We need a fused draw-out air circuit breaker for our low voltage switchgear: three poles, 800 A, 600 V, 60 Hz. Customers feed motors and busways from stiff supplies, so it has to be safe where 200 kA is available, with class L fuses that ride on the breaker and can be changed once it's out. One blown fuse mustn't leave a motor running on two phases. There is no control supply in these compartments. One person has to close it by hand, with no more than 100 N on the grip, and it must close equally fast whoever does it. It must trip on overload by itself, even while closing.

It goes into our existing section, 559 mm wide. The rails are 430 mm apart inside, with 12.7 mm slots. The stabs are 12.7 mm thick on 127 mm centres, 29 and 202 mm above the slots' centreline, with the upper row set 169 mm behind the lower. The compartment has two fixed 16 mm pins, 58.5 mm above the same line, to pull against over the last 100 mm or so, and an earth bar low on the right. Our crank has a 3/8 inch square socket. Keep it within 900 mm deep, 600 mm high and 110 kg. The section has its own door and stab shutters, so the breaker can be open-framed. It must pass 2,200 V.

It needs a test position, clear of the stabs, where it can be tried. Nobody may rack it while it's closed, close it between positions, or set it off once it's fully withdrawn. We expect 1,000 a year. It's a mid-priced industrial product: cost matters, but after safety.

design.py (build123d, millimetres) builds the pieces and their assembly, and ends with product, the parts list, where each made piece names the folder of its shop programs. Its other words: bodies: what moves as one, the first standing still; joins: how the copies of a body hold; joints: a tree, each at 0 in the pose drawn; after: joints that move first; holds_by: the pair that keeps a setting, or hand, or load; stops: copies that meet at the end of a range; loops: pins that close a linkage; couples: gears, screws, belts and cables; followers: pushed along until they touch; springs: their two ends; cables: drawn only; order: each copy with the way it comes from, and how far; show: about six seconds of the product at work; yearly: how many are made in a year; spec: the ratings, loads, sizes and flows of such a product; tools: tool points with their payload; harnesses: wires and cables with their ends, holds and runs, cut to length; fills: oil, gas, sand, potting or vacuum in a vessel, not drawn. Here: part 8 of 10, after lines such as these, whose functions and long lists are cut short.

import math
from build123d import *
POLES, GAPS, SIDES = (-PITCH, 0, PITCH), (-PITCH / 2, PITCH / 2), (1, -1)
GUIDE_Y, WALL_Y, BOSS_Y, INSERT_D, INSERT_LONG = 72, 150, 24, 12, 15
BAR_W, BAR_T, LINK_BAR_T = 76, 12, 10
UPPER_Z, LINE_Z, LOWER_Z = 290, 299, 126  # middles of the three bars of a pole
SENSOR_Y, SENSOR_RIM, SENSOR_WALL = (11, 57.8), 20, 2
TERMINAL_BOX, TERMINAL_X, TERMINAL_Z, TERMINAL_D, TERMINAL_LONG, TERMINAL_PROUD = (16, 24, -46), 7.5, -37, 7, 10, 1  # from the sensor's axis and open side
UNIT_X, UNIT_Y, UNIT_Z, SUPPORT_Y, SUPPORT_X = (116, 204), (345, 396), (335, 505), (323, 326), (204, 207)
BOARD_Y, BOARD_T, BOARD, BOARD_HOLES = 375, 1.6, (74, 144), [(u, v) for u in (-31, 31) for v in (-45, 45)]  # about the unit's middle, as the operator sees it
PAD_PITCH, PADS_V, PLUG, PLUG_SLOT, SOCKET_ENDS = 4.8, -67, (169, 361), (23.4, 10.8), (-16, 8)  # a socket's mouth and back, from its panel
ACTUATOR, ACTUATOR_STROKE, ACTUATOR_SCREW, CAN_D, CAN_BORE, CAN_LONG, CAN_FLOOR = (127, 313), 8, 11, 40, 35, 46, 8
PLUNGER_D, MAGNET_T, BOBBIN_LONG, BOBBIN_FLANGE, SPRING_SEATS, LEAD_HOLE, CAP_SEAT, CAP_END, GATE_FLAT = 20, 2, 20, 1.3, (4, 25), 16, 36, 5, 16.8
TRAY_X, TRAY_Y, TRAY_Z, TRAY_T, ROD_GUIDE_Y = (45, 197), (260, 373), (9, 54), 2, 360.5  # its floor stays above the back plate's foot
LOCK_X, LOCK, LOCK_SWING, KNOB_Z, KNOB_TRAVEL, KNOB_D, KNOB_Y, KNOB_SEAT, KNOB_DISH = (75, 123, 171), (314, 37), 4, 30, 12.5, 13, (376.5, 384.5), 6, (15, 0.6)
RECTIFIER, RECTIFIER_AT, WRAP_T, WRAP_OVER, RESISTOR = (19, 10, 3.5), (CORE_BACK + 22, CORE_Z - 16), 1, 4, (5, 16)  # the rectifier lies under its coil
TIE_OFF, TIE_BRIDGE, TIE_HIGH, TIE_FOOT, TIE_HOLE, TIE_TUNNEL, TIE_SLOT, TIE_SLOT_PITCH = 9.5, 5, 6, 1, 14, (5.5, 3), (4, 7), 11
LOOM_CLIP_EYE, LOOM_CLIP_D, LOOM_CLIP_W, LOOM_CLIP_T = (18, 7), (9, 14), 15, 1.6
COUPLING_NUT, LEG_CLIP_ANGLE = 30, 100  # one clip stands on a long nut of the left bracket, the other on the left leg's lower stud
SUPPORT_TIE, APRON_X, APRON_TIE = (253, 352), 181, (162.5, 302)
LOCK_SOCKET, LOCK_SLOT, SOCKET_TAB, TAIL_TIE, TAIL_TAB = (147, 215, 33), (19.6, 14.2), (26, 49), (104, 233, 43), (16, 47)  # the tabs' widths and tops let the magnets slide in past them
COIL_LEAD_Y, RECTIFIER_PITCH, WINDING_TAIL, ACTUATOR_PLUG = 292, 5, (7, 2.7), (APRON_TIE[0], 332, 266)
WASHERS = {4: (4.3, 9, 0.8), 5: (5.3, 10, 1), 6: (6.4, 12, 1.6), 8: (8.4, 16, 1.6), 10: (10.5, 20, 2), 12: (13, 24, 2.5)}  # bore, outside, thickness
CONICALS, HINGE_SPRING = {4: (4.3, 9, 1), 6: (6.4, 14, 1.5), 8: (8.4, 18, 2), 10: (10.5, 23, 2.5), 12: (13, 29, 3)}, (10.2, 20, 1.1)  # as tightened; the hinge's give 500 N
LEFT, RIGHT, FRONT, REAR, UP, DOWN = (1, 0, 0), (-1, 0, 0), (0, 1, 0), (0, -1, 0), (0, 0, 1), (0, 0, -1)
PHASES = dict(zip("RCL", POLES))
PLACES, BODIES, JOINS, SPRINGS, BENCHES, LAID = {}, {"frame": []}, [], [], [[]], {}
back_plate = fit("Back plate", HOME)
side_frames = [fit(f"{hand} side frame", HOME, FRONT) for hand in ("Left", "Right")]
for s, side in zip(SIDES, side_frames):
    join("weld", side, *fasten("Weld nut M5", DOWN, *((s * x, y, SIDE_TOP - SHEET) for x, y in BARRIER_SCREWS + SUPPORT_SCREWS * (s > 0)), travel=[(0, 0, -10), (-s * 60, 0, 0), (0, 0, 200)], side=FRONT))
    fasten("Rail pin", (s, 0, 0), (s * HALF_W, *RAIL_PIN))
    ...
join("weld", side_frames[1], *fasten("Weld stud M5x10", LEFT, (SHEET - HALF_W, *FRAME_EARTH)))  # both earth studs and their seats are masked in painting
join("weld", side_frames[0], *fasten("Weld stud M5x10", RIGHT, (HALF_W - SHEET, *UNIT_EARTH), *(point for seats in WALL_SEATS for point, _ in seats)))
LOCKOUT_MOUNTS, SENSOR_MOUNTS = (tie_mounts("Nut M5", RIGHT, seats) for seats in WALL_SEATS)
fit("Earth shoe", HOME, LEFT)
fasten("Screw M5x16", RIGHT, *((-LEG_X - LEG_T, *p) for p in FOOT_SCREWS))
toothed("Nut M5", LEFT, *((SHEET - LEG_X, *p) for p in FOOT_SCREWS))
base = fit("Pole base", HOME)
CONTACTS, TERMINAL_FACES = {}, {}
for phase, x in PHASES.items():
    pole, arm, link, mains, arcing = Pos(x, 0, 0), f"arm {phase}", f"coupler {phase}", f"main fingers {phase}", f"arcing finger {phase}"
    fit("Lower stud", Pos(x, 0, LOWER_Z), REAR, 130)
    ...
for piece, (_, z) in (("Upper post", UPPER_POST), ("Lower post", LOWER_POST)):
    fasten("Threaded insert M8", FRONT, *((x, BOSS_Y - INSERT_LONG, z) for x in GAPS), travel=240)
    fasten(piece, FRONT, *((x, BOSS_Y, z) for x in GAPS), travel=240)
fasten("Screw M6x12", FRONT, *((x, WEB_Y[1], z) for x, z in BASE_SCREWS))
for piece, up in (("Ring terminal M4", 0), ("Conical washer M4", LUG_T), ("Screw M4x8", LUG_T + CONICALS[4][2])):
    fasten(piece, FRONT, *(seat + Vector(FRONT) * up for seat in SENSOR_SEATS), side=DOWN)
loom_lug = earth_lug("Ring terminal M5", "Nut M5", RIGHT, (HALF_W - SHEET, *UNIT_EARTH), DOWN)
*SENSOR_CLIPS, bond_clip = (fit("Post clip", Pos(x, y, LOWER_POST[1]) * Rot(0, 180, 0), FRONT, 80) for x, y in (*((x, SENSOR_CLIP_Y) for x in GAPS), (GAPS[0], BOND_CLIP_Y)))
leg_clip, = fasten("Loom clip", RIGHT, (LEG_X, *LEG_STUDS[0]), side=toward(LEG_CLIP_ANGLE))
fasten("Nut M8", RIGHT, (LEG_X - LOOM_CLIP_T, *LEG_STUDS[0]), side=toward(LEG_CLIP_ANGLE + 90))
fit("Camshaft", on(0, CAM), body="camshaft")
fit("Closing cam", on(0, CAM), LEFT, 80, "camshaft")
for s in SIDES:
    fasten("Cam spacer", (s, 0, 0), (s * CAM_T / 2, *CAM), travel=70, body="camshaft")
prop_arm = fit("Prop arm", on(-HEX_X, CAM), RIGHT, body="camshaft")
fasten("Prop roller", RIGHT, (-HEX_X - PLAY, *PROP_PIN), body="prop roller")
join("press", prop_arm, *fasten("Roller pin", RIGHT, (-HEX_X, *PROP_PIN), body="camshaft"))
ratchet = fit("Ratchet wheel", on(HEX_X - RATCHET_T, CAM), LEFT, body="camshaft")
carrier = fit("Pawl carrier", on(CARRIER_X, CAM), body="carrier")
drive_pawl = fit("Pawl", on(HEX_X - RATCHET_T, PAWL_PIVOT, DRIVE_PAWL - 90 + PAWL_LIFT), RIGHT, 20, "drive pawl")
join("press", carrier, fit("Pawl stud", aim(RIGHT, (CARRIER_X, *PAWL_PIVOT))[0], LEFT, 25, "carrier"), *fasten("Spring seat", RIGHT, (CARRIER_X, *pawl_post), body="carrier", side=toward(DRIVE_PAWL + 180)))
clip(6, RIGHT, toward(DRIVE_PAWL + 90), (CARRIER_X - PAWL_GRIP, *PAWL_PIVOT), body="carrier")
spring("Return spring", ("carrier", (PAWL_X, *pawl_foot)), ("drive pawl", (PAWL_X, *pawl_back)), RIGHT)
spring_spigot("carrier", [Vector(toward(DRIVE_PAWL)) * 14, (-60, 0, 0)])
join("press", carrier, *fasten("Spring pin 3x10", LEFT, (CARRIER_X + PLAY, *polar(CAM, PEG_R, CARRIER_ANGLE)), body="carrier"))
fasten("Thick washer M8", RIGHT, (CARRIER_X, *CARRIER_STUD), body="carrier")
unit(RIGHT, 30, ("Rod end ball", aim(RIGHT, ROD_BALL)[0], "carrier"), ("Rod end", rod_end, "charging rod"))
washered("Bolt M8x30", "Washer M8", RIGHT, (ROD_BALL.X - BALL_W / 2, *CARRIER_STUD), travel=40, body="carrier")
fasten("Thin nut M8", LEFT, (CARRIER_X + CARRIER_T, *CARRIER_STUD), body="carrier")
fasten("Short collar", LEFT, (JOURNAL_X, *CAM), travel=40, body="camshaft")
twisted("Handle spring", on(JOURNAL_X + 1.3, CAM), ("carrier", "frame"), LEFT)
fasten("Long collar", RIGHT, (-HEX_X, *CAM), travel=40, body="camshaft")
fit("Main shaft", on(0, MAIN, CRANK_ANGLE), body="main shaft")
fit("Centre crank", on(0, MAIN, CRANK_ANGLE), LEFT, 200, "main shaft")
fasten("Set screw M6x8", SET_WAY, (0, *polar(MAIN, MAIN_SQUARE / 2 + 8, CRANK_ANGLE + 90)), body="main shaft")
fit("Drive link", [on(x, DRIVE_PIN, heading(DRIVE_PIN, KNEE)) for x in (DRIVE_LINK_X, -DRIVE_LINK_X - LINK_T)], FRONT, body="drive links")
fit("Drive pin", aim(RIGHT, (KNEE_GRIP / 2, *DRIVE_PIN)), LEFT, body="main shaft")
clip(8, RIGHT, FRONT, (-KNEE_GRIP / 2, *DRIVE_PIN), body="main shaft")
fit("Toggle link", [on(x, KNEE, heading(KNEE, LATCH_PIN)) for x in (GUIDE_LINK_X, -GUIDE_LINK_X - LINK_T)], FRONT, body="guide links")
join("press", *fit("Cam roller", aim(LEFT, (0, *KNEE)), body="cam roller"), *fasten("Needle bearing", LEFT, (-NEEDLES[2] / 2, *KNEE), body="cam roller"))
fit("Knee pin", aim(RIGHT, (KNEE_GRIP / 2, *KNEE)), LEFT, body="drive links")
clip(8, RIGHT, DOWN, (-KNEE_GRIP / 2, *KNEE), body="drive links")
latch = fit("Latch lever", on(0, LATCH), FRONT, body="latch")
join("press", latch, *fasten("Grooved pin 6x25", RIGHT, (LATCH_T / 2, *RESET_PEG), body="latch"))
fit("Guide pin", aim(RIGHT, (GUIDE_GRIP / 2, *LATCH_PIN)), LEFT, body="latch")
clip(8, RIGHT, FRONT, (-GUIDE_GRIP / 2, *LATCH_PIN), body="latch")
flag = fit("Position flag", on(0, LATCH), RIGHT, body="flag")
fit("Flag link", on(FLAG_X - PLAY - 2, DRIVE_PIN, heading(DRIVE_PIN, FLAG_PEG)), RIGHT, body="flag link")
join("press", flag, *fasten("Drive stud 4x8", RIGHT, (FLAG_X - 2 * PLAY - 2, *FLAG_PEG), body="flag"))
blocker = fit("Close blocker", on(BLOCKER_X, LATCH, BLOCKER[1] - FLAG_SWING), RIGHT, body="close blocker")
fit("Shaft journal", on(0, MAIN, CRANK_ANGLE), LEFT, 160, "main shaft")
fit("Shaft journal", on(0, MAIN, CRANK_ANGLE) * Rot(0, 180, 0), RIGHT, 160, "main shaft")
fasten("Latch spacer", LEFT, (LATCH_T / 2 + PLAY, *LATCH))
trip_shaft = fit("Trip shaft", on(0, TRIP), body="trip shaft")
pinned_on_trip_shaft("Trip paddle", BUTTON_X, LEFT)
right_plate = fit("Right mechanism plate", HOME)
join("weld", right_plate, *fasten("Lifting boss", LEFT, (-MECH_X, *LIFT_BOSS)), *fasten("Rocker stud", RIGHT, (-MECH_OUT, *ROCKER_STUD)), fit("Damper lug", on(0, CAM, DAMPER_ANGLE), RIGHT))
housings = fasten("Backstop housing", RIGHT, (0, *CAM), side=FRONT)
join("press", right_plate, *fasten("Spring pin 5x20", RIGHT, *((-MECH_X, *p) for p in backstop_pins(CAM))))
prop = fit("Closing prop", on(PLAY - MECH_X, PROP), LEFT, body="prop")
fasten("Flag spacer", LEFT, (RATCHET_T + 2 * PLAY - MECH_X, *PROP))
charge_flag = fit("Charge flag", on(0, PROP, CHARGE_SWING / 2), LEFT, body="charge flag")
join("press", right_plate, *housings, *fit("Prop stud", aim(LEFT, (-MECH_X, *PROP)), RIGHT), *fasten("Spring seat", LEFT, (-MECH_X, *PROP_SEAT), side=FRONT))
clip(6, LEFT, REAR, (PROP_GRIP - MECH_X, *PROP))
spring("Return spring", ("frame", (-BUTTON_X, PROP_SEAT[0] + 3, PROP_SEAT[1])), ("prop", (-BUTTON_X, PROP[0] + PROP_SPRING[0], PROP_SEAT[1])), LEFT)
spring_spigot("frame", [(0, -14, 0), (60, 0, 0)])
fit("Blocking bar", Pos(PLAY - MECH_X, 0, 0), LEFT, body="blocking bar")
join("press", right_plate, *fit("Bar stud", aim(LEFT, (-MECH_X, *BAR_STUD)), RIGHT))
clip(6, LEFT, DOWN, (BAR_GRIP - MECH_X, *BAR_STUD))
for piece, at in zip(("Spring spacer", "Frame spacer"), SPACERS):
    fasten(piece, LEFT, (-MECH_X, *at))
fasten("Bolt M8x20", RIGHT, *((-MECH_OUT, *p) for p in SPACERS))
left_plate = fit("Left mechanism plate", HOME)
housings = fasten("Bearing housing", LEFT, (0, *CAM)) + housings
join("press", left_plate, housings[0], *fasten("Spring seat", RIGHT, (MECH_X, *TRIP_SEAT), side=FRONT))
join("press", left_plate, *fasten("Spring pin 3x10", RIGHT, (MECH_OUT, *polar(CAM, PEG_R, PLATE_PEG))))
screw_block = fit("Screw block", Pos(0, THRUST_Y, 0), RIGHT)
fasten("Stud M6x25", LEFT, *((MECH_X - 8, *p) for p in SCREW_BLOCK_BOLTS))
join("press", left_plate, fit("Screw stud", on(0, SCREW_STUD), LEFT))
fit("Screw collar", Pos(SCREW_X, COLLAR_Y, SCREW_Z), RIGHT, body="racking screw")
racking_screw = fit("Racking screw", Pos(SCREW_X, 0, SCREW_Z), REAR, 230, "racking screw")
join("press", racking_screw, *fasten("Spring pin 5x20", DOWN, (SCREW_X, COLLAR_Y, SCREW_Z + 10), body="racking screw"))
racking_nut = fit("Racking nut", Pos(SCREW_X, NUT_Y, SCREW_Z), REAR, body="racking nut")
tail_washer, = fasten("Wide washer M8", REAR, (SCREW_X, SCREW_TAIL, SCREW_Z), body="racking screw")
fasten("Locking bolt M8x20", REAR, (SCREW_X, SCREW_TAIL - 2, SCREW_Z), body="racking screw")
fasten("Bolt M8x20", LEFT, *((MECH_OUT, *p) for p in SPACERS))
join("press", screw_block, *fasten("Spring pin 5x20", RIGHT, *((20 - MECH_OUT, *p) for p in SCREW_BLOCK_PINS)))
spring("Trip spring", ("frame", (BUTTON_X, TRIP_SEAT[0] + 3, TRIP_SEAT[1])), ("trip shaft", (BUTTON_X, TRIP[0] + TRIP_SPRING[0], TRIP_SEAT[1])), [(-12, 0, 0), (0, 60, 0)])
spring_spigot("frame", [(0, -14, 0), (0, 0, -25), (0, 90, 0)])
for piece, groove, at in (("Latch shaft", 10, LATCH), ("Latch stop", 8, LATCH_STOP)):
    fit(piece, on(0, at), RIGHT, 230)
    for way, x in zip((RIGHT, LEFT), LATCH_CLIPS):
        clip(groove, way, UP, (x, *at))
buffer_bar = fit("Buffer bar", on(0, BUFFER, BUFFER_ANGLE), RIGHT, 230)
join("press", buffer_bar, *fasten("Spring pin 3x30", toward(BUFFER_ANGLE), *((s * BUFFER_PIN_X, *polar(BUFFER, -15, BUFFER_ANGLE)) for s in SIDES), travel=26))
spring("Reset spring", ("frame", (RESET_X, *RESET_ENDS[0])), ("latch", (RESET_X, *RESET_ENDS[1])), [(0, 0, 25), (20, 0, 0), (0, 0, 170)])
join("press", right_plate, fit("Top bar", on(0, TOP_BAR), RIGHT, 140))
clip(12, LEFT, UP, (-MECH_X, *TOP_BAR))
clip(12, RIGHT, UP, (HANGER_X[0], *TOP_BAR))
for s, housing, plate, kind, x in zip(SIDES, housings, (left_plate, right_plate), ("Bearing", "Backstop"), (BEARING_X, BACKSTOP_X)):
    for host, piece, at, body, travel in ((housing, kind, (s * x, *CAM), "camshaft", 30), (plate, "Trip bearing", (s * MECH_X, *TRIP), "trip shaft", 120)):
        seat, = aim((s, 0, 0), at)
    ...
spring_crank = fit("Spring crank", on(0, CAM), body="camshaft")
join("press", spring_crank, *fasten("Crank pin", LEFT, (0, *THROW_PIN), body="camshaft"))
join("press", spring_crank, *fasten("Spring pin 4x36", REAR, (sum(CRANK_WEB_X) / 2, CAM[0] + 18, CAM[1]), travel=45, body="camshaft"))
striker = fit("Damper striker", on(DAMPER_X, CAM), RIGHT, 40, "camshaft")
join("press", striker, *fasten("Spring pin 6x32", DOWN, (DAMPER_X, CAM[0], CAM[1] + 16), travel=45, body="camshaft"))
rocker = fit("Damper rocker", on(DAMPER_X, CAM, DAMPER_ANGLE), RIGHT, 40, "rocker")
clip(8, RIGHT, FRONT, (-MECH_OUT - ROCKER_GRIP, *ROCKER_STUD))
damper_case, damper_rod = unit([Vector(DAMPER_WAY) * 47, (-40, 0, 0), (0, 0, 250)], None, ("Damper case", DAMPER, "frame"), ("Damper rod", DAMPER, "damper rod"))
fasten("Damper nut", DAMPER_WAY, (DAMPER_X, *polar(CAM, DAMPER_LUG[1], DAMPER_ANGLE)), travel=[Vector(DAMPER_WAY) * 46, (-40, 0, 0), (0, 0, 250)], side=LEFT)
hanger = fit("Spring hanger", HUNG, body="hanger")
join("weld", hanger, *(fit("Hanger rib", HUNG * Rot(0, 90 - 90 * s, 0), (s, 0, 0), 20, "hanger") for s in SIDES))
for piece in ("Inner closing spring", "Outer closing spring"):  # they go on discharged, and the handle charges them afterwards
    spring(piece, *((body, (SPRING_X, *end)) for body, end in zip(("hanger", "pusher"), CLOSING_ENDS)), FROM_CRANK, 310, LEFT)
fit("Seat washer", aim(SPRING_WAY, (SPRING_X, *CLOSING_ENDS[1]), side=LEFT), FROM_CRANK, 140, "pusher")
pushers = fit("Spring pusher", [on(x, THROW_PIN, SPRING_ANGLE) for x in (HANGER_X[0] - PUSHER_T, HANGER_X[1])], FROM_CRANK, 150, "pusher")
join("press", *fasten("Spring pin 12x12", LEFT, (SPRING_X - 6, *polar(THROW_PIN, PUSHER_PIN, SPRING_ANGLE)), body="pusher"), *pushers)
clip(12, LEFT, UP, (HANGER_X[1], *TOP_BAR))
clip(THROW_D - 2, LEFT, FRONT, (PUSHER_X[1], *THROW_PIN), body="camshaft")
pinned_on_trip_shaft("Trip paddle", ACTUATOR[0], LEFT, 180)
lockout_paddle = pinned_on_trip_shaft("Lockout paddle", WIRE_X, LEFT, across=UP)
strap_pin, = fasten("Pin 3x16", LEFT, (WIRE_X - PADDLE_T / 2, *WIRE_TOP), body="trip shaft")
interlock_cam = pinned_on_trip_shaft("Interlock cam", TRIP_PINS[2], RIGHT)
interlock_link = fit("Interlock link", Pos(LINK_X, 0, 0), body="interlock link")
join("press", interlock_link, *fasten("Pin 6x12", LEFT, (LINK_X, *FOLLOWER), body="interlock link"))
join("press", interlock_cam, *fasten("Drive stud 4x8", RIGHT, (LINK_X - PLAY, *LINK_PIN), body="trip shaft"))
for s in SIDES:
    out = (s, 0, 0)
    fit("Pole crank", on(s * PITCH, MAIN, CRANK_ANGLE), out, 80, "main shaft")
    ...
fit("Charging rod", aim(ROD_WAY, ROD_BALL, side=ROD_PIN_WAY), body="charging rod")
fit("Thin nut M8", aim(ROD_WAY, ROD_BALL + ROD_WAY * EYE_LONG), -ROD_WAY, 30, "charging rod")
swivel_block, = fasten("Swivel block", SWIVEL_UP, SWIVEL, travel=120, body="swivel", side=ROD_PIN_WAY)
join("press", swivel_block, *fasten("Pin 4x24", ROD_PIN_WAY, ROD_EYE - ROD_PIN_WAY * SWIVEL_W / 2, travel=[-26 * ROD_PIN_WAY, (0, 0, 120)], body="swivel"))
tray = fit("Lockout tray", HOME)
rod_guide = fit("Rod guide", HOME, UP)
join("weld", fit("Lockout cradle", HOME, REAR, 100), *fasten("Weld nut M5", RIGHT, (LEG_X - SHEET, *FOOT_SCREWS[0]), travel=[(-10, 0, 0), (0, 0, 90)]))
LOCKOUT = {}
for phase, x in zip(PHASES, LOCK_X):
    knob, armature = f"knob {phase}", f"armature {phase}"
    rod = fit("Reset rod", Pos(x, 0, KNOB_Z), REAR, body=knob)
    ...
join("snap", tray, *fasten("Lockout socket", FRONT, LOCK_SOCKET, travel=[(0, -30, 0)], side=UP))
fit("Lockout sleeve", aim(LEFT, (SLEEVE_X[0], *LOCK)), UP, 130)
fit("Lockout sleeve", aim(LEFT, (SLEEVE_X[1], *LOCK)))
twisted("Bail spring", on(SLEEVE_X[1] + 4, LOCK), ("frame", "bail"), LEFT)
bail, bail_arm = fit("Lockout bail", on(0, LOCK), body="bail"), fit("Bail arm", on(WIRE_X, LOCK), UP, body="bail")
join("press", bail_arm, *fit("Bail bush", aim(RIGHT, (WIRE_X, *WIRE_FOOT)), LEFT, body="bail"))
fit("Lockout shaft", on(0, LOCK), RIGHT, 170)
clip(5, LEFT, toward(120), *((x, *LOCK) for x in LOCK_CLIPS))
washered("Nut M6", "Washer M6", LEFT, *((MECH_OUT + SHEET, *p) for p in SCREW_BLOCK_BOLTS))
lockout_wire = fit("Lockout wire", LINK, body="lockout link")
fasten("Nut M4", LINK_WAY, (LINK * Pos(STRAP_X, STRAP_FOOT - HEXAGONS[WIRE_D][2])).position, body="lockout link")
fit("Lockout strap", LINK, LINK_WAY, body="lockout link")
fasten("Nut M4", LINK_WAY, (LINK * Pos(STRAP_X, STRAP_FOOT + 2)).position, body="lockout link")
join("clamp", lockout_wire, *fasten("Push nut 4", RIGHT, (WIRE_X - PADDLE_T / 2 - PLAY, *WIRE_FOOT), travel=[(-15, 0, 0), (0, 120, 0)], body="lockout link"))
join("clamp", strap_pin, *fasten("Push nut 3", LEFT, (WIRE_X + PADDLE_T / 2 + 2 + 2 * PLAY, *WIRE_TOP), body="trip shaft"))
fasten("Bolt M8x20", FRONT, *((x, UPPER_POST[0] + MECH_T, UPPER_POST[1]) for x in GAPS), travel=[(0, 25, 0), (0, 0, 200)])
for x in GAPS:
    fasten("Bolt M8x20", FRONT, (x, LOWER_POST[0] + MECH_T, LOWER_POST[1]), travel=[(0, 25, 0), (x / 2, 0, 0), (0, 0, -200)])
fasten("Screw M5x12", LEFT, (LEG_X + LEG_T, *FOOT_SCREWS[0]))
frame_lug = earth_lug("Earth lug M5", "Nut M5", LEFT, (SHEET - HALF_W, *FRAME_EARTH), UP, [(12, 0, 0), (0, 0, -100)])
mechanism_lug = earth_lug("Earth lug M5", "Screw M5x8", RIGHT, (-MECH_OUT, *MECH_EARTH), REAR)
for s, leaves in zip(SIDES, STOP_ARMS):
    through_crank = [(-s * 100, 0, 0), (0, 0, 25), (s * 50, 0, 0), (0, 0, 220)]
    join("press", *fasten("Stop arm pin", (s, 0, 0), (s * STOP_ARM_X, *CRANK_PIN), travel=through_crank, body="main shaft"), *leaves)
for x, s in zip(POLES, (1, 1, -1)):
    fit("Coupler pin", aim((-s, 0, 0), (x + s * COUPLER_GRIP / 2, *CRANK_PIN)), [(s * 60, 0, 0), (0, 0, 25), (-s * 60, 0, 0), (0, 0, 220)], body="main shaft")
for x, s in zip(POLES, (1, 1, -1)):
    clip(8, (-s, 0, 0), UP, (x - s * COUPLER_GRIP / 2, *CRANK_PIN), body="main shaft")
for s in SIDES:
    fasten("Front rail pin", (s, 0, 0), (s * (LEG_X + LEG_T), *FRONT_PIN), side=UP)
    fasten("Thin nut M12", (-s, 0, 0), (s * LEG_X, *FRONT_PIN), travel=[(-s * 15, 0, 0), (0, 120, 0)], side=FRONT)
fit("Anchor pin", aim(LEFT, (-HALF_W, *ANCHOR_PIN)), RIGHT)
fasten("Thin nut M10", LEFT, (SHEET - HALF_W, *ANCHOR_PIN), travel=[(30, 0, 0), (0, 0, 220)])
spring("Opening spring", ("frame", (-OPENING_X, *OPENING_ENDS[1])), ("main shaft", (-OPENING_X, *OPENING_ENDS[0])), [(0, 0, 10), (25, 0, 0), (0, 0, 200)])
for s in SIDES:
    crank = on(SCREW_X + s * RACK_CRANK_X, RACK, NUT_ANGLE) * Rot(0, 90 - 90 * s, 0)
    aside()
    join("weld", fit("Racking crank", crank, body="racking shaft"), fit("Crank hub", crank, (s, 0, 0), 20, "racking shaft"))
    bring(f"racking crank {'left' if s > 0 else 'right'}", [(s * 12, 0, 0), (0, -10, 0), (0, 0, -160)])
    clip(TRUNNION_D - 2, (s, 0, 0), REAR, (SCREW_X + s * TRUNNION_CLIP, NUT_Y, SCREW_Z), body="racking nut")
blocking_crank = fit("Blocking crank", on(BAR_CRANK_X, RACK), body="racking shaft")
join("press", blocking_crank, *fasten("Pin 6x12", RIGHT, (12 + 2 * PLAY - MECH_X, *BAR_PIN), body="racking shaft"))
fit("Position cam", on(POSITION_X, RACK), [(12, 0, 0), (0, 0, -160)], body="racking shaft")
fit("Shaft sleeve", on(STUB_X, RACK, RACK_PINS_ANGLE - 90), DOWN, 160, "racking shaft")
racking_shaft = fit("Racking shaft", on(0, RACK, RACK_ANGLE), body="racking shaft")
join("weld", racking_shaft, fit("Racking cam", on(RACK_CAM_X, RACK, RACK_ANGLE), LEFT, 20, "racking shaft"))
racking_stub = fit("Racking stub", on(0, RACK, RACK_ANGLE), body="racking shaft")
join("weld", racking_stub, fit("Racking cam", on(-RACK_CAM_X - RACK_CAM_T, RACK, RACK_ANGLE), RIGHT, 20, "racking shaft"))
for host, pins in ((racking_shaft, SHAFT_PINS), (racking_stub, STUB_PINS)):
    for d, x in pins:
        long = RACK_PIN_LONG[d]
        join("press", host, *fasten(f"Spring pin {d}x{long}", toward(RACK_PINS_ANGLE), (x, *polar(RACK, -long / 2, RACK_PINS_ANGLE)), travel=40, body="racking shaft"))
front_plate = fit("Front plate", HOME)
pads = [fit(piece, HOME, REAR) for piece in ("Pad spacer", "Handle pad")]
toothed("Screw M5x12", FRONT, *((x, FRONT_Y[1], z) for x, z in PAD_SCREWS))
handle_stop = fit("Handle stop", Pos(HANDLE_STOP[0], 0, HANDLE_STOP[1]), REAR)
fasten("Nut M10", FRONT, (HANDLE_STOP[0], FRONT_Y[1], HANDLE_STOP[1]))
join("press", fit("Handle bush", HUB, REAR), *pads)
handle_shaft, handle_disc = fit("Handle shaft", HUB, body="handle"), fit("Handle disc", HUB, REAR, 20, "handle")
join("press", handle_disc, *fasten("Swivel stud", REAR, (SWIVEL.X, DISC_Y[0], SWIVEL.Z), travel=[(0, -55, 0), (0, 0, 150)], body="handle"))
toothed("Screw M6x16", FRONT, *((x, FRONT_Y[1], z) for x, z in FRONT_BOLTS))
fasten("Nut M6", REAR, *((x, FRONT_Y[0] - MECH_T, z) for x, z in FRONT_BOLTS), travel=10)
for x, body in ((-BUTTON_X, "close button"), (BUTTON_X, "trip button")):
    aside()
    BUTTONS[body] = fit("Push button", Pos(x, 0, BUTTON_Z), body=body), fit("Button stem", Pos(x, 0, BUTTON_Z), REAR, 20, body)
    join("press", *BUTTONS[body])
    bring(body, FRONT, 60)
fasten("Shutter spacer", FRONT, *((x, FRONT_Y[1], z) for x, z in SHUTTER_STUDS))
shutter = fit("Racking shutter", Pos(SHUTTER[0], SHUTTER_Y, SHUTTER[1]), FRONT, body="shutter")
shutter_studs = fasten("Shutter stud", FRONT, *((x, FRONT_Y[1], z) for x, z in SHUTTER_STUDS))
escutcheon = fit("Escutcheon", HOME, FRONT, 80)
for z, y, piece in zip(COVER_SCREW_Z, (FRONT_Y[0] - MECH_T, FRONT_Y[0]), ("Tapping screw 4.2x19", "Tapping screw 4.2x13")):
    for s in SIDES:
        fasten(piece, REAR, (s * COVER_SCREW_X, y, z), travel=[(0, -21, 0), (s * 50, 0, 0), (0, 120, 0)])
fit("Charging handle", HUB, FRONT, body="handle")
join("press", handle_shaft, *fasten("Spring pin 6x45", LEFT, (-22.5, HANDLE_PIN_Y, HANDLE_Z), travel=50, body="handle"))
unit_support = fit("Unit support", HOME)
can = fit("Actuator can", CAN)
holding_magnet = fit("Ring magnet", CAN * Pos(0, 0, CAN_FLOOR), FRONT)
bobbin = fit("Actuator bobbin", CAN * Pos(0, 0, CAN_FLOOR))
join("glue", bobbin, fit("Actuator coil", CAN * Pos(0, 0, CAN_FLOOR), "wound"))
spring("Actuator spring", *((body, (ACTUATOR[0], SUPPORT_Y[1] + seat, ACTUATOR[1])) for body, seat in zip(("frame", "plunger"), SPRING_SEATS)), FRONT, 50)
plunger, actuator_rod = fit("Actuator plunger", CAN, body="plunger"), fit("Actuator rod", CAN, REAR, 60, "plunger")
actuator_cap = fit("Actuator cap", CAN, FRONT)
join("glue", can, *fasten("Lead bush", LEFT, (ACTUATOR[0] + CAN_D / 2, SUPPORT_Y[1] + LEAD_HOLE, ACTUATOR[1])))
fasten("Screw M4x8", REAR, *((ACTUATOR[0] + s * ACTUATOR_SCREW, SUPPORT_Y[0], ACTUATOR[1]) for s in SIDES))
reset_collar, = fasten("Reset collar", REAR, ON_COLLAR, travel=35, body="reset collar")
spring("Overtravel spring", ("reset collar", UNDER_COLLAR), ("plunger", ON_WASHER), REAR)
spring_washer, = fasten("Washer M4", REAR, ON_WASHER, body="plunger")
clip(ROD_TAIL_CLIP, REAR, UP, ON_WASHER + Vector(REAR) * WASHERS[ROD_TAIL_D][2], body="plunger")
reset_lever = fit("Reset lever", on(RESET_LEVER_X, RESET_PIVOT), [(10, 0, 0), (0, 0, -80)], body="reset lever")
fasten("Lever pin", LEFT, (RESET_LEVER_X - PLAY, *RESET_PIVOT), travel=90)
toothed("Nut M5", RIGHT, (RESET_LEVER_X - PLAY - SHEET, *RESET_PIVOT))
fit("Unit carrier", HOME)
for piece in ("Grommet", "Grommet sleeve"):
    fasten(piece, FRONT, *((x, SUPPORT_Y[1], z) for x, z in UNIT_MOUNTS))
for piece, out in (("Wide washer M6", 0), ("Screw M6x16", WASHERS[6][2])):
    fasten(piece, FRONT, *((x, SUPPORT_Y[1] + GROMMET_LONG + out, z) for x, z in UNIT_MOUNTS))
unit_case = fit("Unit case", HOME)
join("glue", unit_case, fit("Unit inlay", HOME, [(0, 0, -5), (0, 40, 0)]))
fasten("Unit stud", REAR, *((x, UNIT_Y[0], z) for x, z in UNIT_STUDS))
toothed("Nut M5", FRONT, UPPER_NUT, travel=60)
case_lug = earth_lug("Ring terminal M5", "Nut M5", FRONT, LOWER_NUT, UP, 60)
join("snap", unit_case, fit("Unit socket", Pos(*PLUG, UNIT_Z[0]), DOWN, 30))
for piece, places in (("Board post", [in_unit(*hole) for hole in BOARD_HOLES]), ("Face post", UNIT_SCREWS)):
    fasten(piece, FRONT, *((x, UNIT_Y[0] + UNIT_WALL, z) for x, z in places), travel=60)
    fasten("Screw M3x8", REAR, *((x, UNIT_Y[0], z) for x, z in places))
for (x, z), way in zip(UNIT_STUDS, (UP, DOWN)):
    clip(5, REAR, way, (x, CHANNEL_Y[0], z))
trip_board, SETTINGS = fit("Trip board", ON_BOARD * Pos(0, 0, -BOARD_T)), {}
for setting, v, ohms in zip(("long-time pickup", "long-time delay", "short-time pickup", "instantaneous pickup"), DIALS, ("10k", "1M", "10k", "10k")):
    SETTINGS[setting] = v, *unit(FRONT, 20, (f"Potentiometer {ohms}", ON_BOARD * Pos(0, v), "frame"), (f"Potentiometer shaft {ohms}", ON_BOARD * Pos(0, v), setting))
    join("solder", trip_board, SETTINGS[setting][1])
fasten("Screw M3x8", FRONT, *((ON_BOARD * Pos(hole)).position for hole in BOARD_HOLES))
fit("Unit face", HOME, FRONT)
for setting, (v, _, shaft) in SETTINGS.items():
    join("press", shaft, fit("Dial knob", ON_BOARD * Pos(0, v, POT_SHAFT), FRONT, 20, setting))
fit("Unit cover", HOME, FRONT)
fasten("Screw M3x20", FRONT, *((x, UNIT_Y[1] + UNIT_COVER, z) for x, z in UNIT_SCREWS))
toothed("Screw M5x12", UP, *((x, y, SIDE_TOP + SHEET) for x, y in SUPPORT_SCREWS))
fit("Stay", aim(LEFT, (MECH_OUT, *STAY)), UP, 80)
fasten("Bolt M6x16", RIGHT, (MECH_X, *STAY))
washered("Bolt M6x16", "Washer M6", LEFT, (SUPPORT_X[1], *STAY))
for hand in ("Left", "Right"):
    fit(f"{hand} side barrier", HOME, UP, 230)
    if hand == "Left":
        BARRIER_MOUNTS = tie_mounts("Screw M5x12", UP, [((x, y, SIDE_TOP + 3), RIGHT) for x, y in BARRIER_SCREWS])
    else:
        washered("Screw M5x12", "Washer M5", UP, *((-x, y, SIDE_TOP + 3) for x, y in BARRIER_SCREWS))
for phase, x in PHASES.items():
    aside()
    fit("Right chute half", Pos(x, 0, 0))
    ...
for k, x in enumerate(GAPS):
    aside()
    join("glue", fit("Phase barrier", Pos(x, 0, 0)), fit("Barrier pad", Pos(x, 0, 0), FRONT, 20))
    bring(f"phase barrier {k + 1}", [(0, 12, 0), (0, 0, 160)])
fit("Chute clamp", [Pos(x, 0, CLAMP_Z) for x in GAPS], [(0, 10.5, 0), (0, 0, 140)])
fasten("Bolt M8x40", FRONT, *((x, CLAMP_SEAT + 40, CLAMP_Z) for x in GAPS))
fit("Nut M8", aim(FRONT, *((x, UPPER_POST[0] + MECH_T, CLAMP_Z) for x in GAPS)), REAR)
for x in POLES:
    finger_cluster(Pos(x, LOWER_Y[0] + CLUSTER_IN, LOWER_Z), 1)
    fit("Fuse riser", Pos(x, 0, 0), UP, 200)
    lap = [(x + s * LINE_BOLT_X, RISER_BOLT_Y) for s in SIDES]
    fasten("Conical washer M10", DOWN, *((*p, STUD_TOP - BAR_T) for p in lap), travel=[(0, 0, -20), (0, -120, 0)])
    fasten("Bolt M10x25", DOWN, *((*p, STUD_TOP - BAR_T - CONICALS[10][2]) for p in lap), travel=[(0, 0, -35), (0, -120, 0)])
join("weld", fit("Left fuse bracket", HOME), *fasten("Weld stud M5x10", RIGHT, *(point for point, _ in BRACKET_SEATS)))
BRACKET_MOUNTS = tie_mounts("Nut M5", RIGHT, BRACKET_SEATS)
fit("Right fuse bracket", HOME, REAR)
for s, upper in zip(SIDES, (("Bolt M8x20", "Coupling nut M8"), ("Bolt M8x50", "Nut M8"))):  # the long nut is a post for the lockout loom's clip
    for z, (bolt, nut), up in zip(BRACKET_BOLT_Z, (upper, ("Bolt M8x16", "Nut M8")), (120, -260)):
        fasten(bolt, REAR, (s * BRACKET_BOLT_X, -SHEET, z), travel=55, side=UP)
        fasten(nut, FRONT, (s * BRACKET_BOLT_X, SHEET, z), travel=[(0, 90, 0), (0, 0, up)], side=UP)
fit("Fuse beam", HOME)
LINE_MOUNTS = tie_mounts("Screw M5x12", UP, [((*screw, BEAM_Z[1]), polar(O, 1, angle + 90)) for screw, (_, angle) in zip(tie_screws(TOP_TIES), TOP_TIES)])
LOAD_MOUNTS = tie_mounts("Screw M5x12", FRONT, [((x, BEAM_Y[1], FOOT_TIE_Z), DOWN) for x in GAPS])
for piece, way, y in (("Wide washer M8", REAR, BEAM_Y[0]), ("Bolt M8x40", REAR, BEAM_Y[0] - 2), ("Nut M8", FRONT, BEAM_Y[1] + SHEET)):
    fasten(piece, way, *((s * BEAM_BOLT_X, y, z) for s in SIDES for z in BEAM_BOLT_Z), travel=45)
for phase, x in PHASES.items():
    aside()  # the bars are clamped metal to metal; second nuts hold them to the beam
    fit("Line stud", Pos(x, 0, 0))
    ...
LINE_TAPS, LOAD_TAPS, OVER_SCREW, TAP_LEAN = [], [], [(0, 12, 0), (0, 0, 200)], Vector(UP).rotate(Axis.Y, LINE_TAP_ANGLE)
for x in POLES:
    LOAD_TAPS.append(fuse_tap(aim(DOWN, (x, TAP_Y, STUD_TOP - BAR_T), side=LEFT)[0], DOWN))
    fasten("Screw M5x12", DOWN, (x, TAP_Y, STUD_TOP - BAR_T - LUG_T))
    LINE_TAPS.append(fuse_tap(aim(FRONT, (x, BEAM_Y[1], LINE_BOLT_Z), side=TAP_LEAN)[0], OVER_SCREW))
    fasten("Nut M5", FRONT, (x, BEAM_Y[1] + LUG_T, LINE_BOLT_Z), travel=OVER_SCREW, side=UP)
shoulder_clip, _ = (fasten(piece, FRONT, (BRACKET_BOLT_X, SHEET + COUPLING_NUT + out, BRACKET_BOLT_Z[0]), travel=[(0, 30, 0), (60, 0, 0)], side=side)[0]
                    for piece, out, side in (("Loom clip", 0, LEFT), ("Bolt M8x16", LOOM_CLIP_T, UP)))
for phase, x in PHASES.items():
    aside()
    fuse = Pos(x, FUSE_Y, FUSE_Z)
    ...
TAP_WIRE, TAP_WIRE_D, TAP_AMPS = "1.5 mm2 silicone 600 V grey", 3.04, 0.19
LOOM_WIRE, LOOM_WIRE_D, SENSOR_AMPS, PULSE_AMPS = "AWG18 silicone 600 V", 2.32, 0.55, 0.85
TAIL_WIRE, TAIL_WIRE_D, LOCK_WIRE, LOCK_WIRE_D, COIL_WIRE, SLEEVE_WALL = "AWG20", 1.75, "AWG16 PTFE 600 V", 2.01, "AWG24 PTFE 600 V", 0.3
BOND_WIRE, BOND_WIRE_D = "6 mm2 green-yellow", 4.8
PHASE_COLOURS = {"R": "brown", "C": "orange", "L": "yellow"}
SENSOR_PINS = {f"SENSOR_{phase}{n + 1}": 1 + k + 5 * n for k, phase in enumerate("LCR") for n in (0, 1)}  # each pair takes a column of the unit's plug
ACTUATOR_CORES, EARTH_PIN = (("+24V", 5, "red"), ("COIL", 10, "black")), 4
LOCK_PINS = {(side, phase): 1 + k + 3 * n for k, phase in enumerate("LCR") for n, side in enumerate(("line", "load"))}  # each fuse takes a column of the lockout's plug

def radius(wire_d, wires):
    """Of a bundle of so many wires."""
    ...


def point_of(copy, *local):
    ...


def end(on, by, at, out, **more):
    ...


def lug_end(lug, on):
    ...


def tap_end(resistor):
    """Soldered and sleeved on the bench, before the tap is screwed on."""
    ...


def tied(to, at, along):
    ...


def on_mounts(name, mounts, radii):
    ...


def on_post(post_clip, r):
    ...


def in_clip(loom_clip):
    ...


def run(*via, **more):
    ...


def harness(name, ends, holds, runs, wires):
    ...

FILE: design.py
def lockout_loom():
    """Line wires lie on the beam and load wires hang along its foot; up the left bracket, over the back plate's shoulder, and down inside the left side frame."""
    pair, three, full = (radius(TAP_WIRE_D, wires) for wires in (2, 3, 6))
    ends = {f"{side} {phase}": tap_end(tap) for side, taps in (("line", LINE_TAPS), ("load", LOAD_TAPS)) for phase, tap in zip(PHASES, taps)}
    ends["plug"] = end("Lockout socket-1", "Mega-Fit 2x3", point_of("Lockout socket-1", 0, 0, SOCKET_ENDS[0]), REAR, row=UP)
    holds = {
        **on_mounts("top", LINE_MOUNTS, (TAP_WIRE_D / 2, pair, pair)),
        **on_mounts("foot", LOAD_MOUNTS, (TAP_WIRE_D / 2, pair)),
        **on_mounts("bracket", BRACKET_MOUNTS, (three, full, full)),
        "shoulder": in_clip(shoulder_clip),
        **on_mounts("barrier", BARRIER_MOUNTS, (full, full)),
        "support": tied(unit_support, (SUPPORT_X[0] - full - SLEEVE_WALL, *SUPPORT_TIE), FRONT),
        "apron": tied(unit_support, (APRON_X - TIE_SLOT_PITCH / 2, SUPPORT_Y[0] - full - SLEEVE_WALL, APRON_TIE[1]), DOWN),
        **on_mounts("wall", LOCKOUT_MOUNTS, (full, full, full)),
    }
    runs = [
        run("line R", 72, (-84, -137, 364), "top 1", 101, "top 2"),
        run("line C", 45, (39, -135, 364), "top 2"),
        run("top 2", 110, (132, -154, 363), "top 3", 80, "bracket 2", cover="ties"),
        run("line L", 80, (164, -124, 361), (190, -102, 362), "bracket 2"),
        run("load R", 33, "foot 1", 130, (0, -126, 265), "foot 2"),
        run("load C", 33, "foot 2"),
        run("foot 2", 149, (127, -125, 264), (180, -122, 260), "bracket 1", cover="ties"),
        run("load L", 55, (176, -119, 270), (190, -118, 263), "bracket 1"),
        run("bracket 1", 120, "bracket 2", 79, "bracket 3", 100, (205, 11, 452), "shoulder", 110, "barrier 1", 101, "barrier 2", cover="ties"),
        run("barrier 2", 65, "support", cover="grey sleeve"),  # sleeved where it crosses the support's edges
        run("support", 110, (174, 297, 343), "apron", cover="ties"),
        run("apron", 56, "wall 1", cover="grey sleeve"),
        run("wall 1", 119, "wall 2", 118, "wall 3", 115, (176, 154, 58), (154, 160, 37), "plug", cover="ties"),
    ]
    wires = [[f"{side.upper()}_{phase}", f"{side} {phase}.1", f"plug.{pin}", TAP_WIRE, TAP_AMPS] for (side, phase), pin in LOCK_PINS.items()]
    return harness("Lockout loom", ends, holds, runs, wires)


def lockout_tails():
    """Each magnet comes with a sleeved pair on its rectifier. The pairs pass between the cores, above the reset rods, and their contacts click into the socket."""
    z = RECTIFIER_AT[1] - RECTIFIER[2] / 2
    ends = {phase: end(LOCKOUT[phase]["rectifier"], "solder", (x, RECTIFIER_AT[0], z), REAR, row=LEFT, pitch=RECTIFIER_PITCH, after=LOCKOUT[phase]["rectifier"]) for phase, x in zip(PHASES, LOCK_X)}
    ends["socket"] = end(tray, "Mega-Fit 2x3", point_of("Lockout socket-1", 0, 0, SOCKET_ENDS[1]), FRONT, row=UP, drawn="Lockout socket-1", mates="Lockout loom.plug", fitted_in_place=True)
    holds = {"tab": tied(tray, Vector(TAIL_TIE) + Vector(FRONT) * (TRAY_T + radius(LOCK_WIRE_D, 2) + SLEEVE_WALL), RIGHT)}
    runs = [run("socket", *way, cover="sleeve") for way in ((65, (152, 252, 42), "L"), (65, (142, 252, 42), "C"), (53, (128, 237, 42), "tab", 48, (91, 252, 45), "R"))]
    wires = [[f"{side.upper()}_{phase}", f"socket.{pin}", f"{phase}.{1 if side == 'line' else 2}", f"{LOCK_WIRE} {PHASE_COLOURS[phase]}", TAP_AMPS] for (side, phase), pin in LOCK_PINS.items()]
    return harness("Lockout tails", ends, holds, runs, wires)


def coil_leads(k, phase):
    """The coil's own leads come through its sleeve."""
    x, (rear, under) = LOCK_X[k], RECTIFIER_AT
    ends = {"coil": end(LOCKOUT[phase]["coil"], "lead", (x, COIL_LEAD_Y, under + WRAP_T + 0.5), DOWN, row=LEFT, pitch=1),
            "bridge": end(LOCKOUT[phase]["rectifier"], "solder", (x, rear + RECTIFIER[1], under - RECTIFIER[2] / 2), FRONT, row=LEFT, pitch=RECTIFIER_PITCH)}
    wires = [[f"LOCK_{phase}{sign}", f"bridge.{n + 1}", f"coil.{n + 1}", f"{COIL_WIRE} {colour}", TAP_AMPS] for n, (sign, colour) in enumerate((("+", "red"), ("-", "black")))]
    return harness(f"Coil leads {phase}", ends, {}, [run("bridge", 18, (x, COIL_LEAD_Y - 3, under - 5), "coil")], wires)


def sensor_tails(k, phase):
    """The winding's own tails are soldered to the terminals, and potted."""
    ends, runs, wires = {}, [], []
    for n, face in enumerate(TERMINAL_FACES[phase], 1):
        ends[f"tail {n}"] = end(f"Sensor winding-{k + 1}", "lead", (face.X, SENSOR_Y[0] + WINDING_TAIL[0], LOWER_Z - BAR_T / 2 - SENSOR_RIM + WINDING_TAIL[1]), DOWN)
        ends[f"S{n}"] = end(f"Sensor terminal-{2 * k + n}", "solder", face + Vector(REAR) * TERMINAL_LONG, REAR)
        runs.append(run(f"tail {n}", 18, f"S{n}"))
        wires.append([f"SENSOR_{phase}{n}", f"tail {n}.1", f"S{n}.1", f"{TAIL_WIRE} PTFE white", SENSOR_AMPS])
    return harness(f"Sensor tails {phase}", ends, {}, runs, wires)


def sensor_loom():
    """A twisted pair hangs from each sensor, clear of the live studs; they cross under the lower posts, and rise inside the left side frame to the trip unit."""
    ends = {f"{phase}{n + 1}": lug_end(f"Ring terminal M4-{2 * k + n + 1}", f"Sensor terminal-{2 * k + n + 1}") for k, phase in enumerate(PHASES) for n in (0, 1)}
    ends |= {"plug": end("Unit socket-1", "Mini-Fit 2x5", point_of("Unit socket-1", 0, 0, SOCKET_ENDS[0]), DOWN, row=RIGHT, after="Stay-1"),
             "actuator": {"by": "Mini-Fit 2", "at": ACTUATOR_PLUG, "out": DOWN, "row": LEFT, "mates": "Actuator leads.plug", "after": "Stay-1"},
             "earth": lug_end(loom_lug, side_frames[0])}
    leans = dict(zip(PHASES, (1, 1, -1)))  # each pair leans toward the gap in which it rises
    holds = {f"pair {phase}": {"at": (x + 6 * leans[phase], 68, 62), "along": FRONT} for phase, x in PHASES.items()}
    holds |= {f"post {k + 1}": on_post(post_clip, radius(LOOM_WIRE_D, 2 * k + 2)) for k, post_clip in enumerate(SENSOR_CLIPS)}
    holds |= {"branch": {"at": (122, 140, 150), "along": LEFT}, "leg": in_clip(leg_clip), **on_mounts("wall", SENSOR_MOUNTS, [LOOM_CLIP_D[0] / 2] * 2)}
    runs = [
        *(run(f"{phase}{n}", 37 if s == lean else 40, f"pair {phase}") for phase, lean in leans.items() for n, s in enumerate(SIDES, 1)),
        run("pair R", 148, (-116, 112, 80), (-102, 132, 128), "post 1", 128, "post 2", cover="twisted"),
        run("pair C", 148, (11, 112, 80), (25, 132, 128), "post 2", cover="twisted"),
        run("pair L", 148, (106, 114, 74), (94, 136, 120), "branch", cover="twisted"),
        run("post 2", 60, "branch", 110, (160, 172, 163), "wall 1", cover="ties"),
        run("wall 1", 121, "leg", 64, "wall 2", cover="grey spiral"),
        run("wall 2", 70, "plug"),
        run("earth", 75, (186, 352, 270), "plug"),
        run("actuator", 100, (165, 346, 241), "plug", cover="twisted"),
    ]
    wires = [[net, f"{net[-2:]}.1", f"plug.{pin}", f"{LOOM_WIRE} white", SENSOR_AMPS] for net, pin in SENSOR_PINS.items()]
    wires += [[net, f"plug.{pin}", f"actuator.{n + 1}", f"{LOOM_WIRE} {colour}", PULSE_AMPS] for n, (net, pin, colour) in enumerate(ACTUATOR_CORES)]
    return harness("Sensor loom", ends, holds, runs, [*wires, ["PE", "earth.1", f"plug.{EARTH_PIN}", f"{LOOM_WIRE} green-yellow"]])


def actuator_leads():
    """The coil's own leads leave the can through its bush, and are tied to the apron above their plug."""
    ends = {"coil": end("Actuator coil-1", "lead", (ACTUATOR[0] + GATE_FLAT, SUPPORT_Y[1] + LEAD_HOLE, ACTUATOR[1]), LEFT, row=FRONT, pitch=2),
            "plug": {"by": "Mini-Fit 2", "at": ACTUATOR_PLUG, "out": UP, "row": LEFT, "mates": "Sensor loom.actuator", "fitted_in_place": True}}
    holds = {"apron": tied(unit_support, (APRON_TIE[0], SUPPORT_Y[1] + radius(TAIL_WIRE_D, 2), APRON_TIE[1]), DOWN)}
    wires = [[net, f"plug.{n + 1}", f"coil.{n + 1}", f"{TAIL_WIRE} {colour}", PULSE_AMPS] for n, (net, _, colour) in enumerate(ACTUATOR_CORES)]
    return harness("Actuator leads", ends, holds, [run("coil", 35, (158, 337, 315), "apron", 27, "plug")], wires)


def unit_tails():
    """Soldered into the board and glued to its back; their loop lets the board be held before the case while the contacts are clicked into the socket."""
    pads = {"J1": 60, "J2": 55, "J3": 47, "J4": 45}  # and their lengths to the glue
    ends = {ref: {"board": trip_board, "ref": ref, "out": REAR} for ref in pads}
    ends |= {"socket": end(unit_case, "Mini-Fit 2x5", point_of("Unit socket-1", 0, 0, SOCKET_ENDS[1]), UP, row=RIGHT, drawn="Unit socket-1", mates="Sensor loom.plug", fitted_in_place=True),
             "earth": lug_end(case_lug, unit_case)}
    holds = {"glue": {"by": "glue", "on": trip_board, "at": (146, BOARD_Y - radius(TAIL_WIRE_D, 8), 392), "along": UP}}
    runs = [*(run(ref, length, "glue") for ref, length in pads.items()), run("glue", 140, (163, 364, 425), (180, 358, 395), "socket", cover="ties"), run("earth", 65, (165, 354, 386), "socket")]
    wires = [[net, f"socket.{pin}", f"J{1 + 'LCR'.index(net[-2])}.{net[-1]}", f"{TAIL_WIRE} {PHASE_COLOURS[net[-2]]}", SENSOR_AMPS] for net, pin in SENSOR_PINS.items()]
    wires += [[net, f"J4.{n + 1}", f"socket.{pin}", f"{TAIL_WIRE} {colour}", PULSE_AMPS] for n, (net, pin, colour) in enumerate(ACTUATOR_CORES)]
    return harness("Unit tails", ends, holds, runs, [*wires, ["PE", f"socket.{EARTH_PIN}", "earth.1", f"{LOOM_WIRE} green-yellow"]])


def bonding_lead():
    """The mechanism stands on the insulating base. Its lead is tied under the right lower post."""
    ends = {"frame": lug_end(frame_lug, side_frames[1]), "mechanism": lug_end(mechanism_lug, "Right mechanism plate-1")}
    runs = [run("frame", 150, (-186, 146, 147), "post", 62, (-44, 167, 143), "mechanism")]
    return harness("Bonding lead", ends, {"post": on_post(bond_clip, BOND_WIRE_D / 2)}, runs, [["PE", "frame.1", "mechanism.1", BOND_WIRE]])


HARNESSES = [lockout_loom(), lockout_tails(), sensor_loom(), actuator_leads(), unit_tails(), bonding_lead(), *(leads(k, phase) for leads in (coil_leads, sensor_tails) for k, phase in enumerate(PHASES))]


# ---------------------------------------------------------------- the product
GREY, ZINC, YELLOW_ZINC, TEAL, BLACK = "#aebcc0 paint", "zinc steel", "yellow zinc", "#1f6fa8 paint", "black plastic"
MADE = [  # material, finish, pieces
    ("steel DC01", GREY, "Back plate, Left side frame, Right side frame, Left fuse bracket, Right fuse bracket"),
    ("mild steel S235", GREY, "Racking shutter"),
    ("structural steel S355", GREY, "Racking cam"),
    ("structural steel S355", ZINC, "Racking shaft, Racking stub, Rocker stud, Lockout bail, Lockout wire"),
    ("alloy steel 42CrMo4", ZINC, "Buffer bar, Camshaft, Drive link, Drive pin"),
    ("alloy steel 42CrMo4", YELLOW_ZINC, "Handle shaft"),
    ("alloy steel 42CrMo4", "blackened steel", "Damper striker, Damper rocker, Roller pin"),
    ("mild steel S235", TEAL, "Front plate, Handle pad, Pad spacer"),
    ("steel DC01", "#34383e paint", "Chute cap"),
    ("steel DC01", "#e6c229 paint", "Charge flag"),
    ("steel DC01", ZINC, "Finger saddle, Splitter plate, Arc runner, Lockout armature, Bail arm, Lockout strap, Reset lever, Flag link"),
    ("steel DC01", YELLOW_ZINC, "Unit carrier, Lockout cradle, Lockout tray, Rod guide"),
    ("mild steel S235", YELLOW_ZINC, "Front leg, Swivel block"),
    ("free-cutting steel 11SMnPb30", YELLOW_ZINC, "Screw stud, Interlock cam"),
    ("free-cutting steel 11SMnPb30", "blackened steel", "Reset knob"),
    ("free-cutting steel 11SMnPb30", "#8a5a52 paint", "Spring spacer"),
    ("mild steel S235", ZINC, "Left mechanism plate, Right mechanism plate, Stop arm leaf, Close blocker, Screw block, Lockout core, Catch bar, Trip paddle, Lockout paddle, "
     "Shutter stud, Racking crank, Crank hub, Shaft sleeve, Lifting boss, Damper lug, Position cam, Interlock link, Blocking crank, Blocking bar"),
    ("free-cutting steel 11SMnPb30", ZINC, "Racking bush, Rail pin, Front rail pin, Anchor pin, Stop arm pin, Upper post, Lower post, Wipe eccentric, Frame spacer, Stay, Latch spacer, Flag spacer, Cam spacer, Long collar, Short collar, Bearing housing, Backstop housing, Spring seat, "
     "Shutter spacer, Charging rod, Screw collar, Actuator can, Actuator plunger, Actuator cap, Button stem, Lever pin, Reset collar, Reset rod, Unit stud, Board post, Face post"),
    ("stainless steel 304", "stainless steel", "Finger guide, Stud plate"),
    ("stainless steel 303", "stainless steel", "Actuator rod, Rod tail"),
    ("brass C360", "brass", "Lockout sleeve, Armature weight"),
    ("steel C45", ZINC, "Top bar, Main shaft, Handle stop, Toggle link, Guide pin, Coupler pin, Latch stop, Latch shaft, Trip shaft, Spring crank, Crank pin, Pawl carrier, Pawl stud, Prop stud, Bar stud, "
     "Swivel stud, Prop arm, Racking screw, Lockout shaft"),
    ("structural steel S355", YELLOW_ZINC, "Unit support, Handle disc, Spring hanger, Hanger rib, Spring pusher, Seat washer, Pole crank"),
    ("case-hardening steel 16MnCr5", "blackened steel", "Closing cam, Cam roller, Knee pin, Prop roller, Latch lever, Ratchet wheel, Pawl, Closing prop"),
    ("cast steel", YELLOW_ZINC, "Centre crank"),
    ("phosphor bronze", "bronze", "Handle bush, Racking nut"),
    ("acetal (POM)", BLACK, "Bail bush"),
    ("brass C260", "nickel", "Earth shoe"),
    ("brass C360", "nickel", "Fuse plug"),
    ("copper ETP", "copper", "Upper stud, Lower stud, Line stud, Fuse connector, Fuse riser, Fuse end, Fuse blade, Disconnect finger, Contact block, Main finger, Arcing finger, Hinge post, Contact blade, Contact head"),
    ("fine silver", "silver", "Fuse element"),
    ("copper CuCr1Zr", "silver", "Finger pivot"),
    ("silver contact AgSnO2", "silver", "Main tip"),
    ("silver contact AgNi", "silver", "Moving tip"),
    ("tungsten-copper contact", "copper", "Arcing tip"),
    ("spring steel", "steel", "Cluster spring, Main spring, Heel spring, Arcing spring, Return spring, Trip spring, Actuator spring, Overtravel spring, Outer closing spring, Inner closing spring, Rod spring, Bail spring, Handle spring"),
    ("spring steel", YELLOW_ZINC, "Reset spring"),
    ("spring steel", "#2d4f9e paint", "Opening spring"),
    ("BMC", BLACK, "Pole base, Left side barrier, Right side barrier, Coupler"),
    ("BMC", "#7d6c5e plastic", "Chute clamp"),
    ("GPO-3 laminate", BLACK, "Fuse beam, Phase barrier"),
    ("mica sheet", "#e6cfa3 plastic", "Cap liner"),
    ("bakelite", "#8a4a3c plastic", "Shaft journal"),
    ("filament-wound GRP", "#36a9c9 plastic", "Fuse tube"),
    ("ceramic C410", "#e6cfa3 plastic", "Left chute half, Right chute half"),
    ("BMC", "#5a3428 plastic", "Sensor case"),
    ("copper winding", "copper", "Sensor winding, Actuator coil"),
    ("copper winding", BLACK, "Lockout coil"),
    ("grain-oriented electrical steel", "steel", "Sensor core"),
    ("aluminium A356", "#b9bdba paint", "Charging handle"),
    ("aluminium 5052-H32", "black paint", "Unit face"),
    ("aluminium 5052-H32", "#ccd6e2 paint", "Unit case"),
    ("PC-ABS V0", "#1660d0 plastic", "Escutcheon"),
    ("PC-ABS V0", "#55585c plastic", "Position flag"),
    ("PC", "clear", "Unit cover"),
    ("PC", "#55585c plastic", "Unit inlay"),
    ("PA6-GF30 V0", BLACK, "Lockout bobbin, Actuator bobbin"),
    ("PA6", BLACK, "Push button, Dial knob"),
    ("rubber NBR", "black rubber", "Buffer"),
    ("FR4", "green", "Trip board"),
]
STANDARDS = {"Bolt": "ISO4017", "Nut": "ISO4032", "Thin nut": "ISO4035", "Lock nut": "ISO7040", "Washer": "ISO7089", "Screw": "ISO7045", "Countersunk screw": "ISO10642",
             "Cap screw": "ISO4762", "Set screw": "ISO4026", "Tapping screw": "TAPPING", "Pin": "ISO2338", "Clip": "DIN6799"}


def thread(male, d, pitch, start, end):
    return {"male": male, "d": d, "pitch": pitch, "from": list(start), "to": list(end)}


PIECES = {name: {"folder": name.lower().replace(" ", "_"), "material": material, "finish": finish} for material, finish, names in MADE for name in names.split(", ")}
PIECES |= {name: {"bought": f"{STANDARDS[name.rpartition(' ')[0]]} {name.rpartition(' ')[2]}"} for name in PLACES if name not in PIECES and name.rpartition(" ")[0] in STANDARDS}
DAMPER_UNIT = {"bought": "hydraulic shock absorber M20x1.5, stroke 15, 58 J, 5 m/s, with return spring", "material": "steel", "finish": "nickel"}
ROD_END = {"bought": "rod end ISO 12240-4 series K, bore 8, M8 female, 12 kN static", "material": "steel", "finish": ZINC}
PIECES |= {
    "Bearing outer ring": {"bought": "BEARING 6004"},
    "Bearing inner ring": {"bought": "BEARING 6004"},
    **{f"Trip bearing {ring} ring": {"bought": "BEARING 6801"} for ring in ("outer", "inner")},
    **{f"Backstop {ring} ring": {"bought": "sprag clutch with ball bearing CSK 20, 20 x 47 x 14, 50 N m", "material": "steel", "finish": "steel", "grams": grams} for ring, grams in (("outer", 70), ("inner", 40))},
    **{f"Wide washer M{d}": {"bought": f"large washer ISO 7093 M{d}", "material": "steel", "finish": ZINC, "grams": grams} for d, grams in ((6, 3), (8, 6))},
    "Needle bearing": {"bought": "drawn-cup needle roller bearing HK 1012, 10 x 14 x 12", "material": "steel", "finish": "steel", "grams": 4.8},
    "Thick washer M8": {"bought": "thick washer DIN 7349 M8", "material": "steel", "finish": ZINC, "grams": 9},
    "Disc spring 10": {"bought": "disc spring washer DIN 2093 20 x 10.2 x 0.8", "material": "spring steel", "finish": "blackened steel", "grams": 2},
    **{f"Conical washer M{d}": {"bought": f"conical spring washer DIN 6796 {d}", "material": "spring steel", "finish": ZINC, "grams": grams} for d, grams in zip(CONICALS, (0.4, 1.4, 3, 6, 12))},
    "Drive stud 4x8": {"bought": "round-head grooved pin ISO 8746 4x8", "material": "steel", "finish": ZINC, "grams": 1.3},
    "Hinge bolt": {"bought": "hexagon bolt ISO 4014 M10x70, plain shank", "material": "steel", "finish": ZINC, "grams": 54, "threads": [thread(True, 10, 1.5, (0, 0, -44), (0, 0, -70))]},
    "Locking bolt M8x20": {"bought": "hexagon bolt ISO 4017 M8x20 with a locking patch DIN 267-28", "material": "steel", "finish": ZINC, "grams": 13, "threads": [thread(True, 8, 1.25, (0, 0, 0), (0, 0, -20))]},
    **{f"Weld stud M{d}x{long}": {"bought": f"weld stud ISO 13918 PT M{d}x{long}", "material": "steel", "finish": "steel", "grams": grams, "threads": [thread(True, d, pitch, (0, 0, 1), (0, 0, long))]}
       for d, pitch, long, grams in ((5, 0.8, 10, 1.5), (8, 1.25, 16, 6))},
    "Weld nut M5": {"bought": "hexagon weld nut DIN 929 M5", "material": "steel", "finish": "steel", "grams": 1.7, "threads": [thread(False, 5, 0.8, (0, 0, 0), (0, 0, 4))]},
    "Stud M6x25": {"bought": "stud bolt DIN 976 M6x25, 8.8", "material": "steel", "finish": ZINC, "grams": 4.4, "threads": [thread(True, 6, 1, (0, 0, 0), (0, 0, 25))]},
    "Threaded insert M8": {"bought": "self-tapping threaded insert M8, 12 x 15", "material": "steel", "finish": ZINC, "grams": 6,
                           "threads": [thread(False, 8, 1.25, (0, 0, INSERT_LONG), (0, 0, 0)), thread(True, INSERT_D, -1.5, (0, 0, INSERT_LONG), (0, 0, 0))]},
    "Tie mount": {"bought": "screw-mount cable tie anchor M5, for ties to 4.8, heat-stabilised 125 C, V-0", "material": "PA6", "finish": BLACK, "grams": 0.4},
    "Post clip": {"bought": "spring clip for a 16 mm rod with a crosswise tie bridge, heat-stabilised 125 C, V-0", "material": "PA6", "finish": BLACK, "grams": 1},
    "Loom clip": {"bought": "cushioned P-clip DIN 3016 for 9 mm, band 15, hole 8.4, silicone lining", "material": "steel", "finish": ZINC, "grams": 8},
    "Coupling nut M8": {"bought": "hexagon coupling nut M8, 30 long, class 8", "material": "steel", "finish": ZINC, "grams": 24, "threads": [thread(False, 8, 1.25, (0, 0, 0), (0, 0, COUPLING_NUT))]},
    **{f"Ring terminal M{d}": {"bought": f"crimp ring terminal M{d} for 0.5 to 1.5 mm2", "material": "copper", "finish": "tin", "grams": 1} for d in (4, 5)},
    "Sensor terminal": {"bought": "blind terminal bush M4 for potting, hexagon 9, 10 long", "material": "brass", "finish": "tin", "grams": 4, "threads": [thread(False, 4, 0.7, (0, 0, 0), (0, 0, -8))]},
    "Earth lug M5": {"bought": "crimp ring lug M5 for 6 mm2", "material": "copper", "finish": "tin", "grams": 2},
    **{f"Toothed lock washer M{d}": {"bought": f"serrated lock washer DIN 6798 A {WASHERS[d][0]}", "material": "spring steel", "finish": ZINC, "grams": 0.3} for d in (5, 6)},
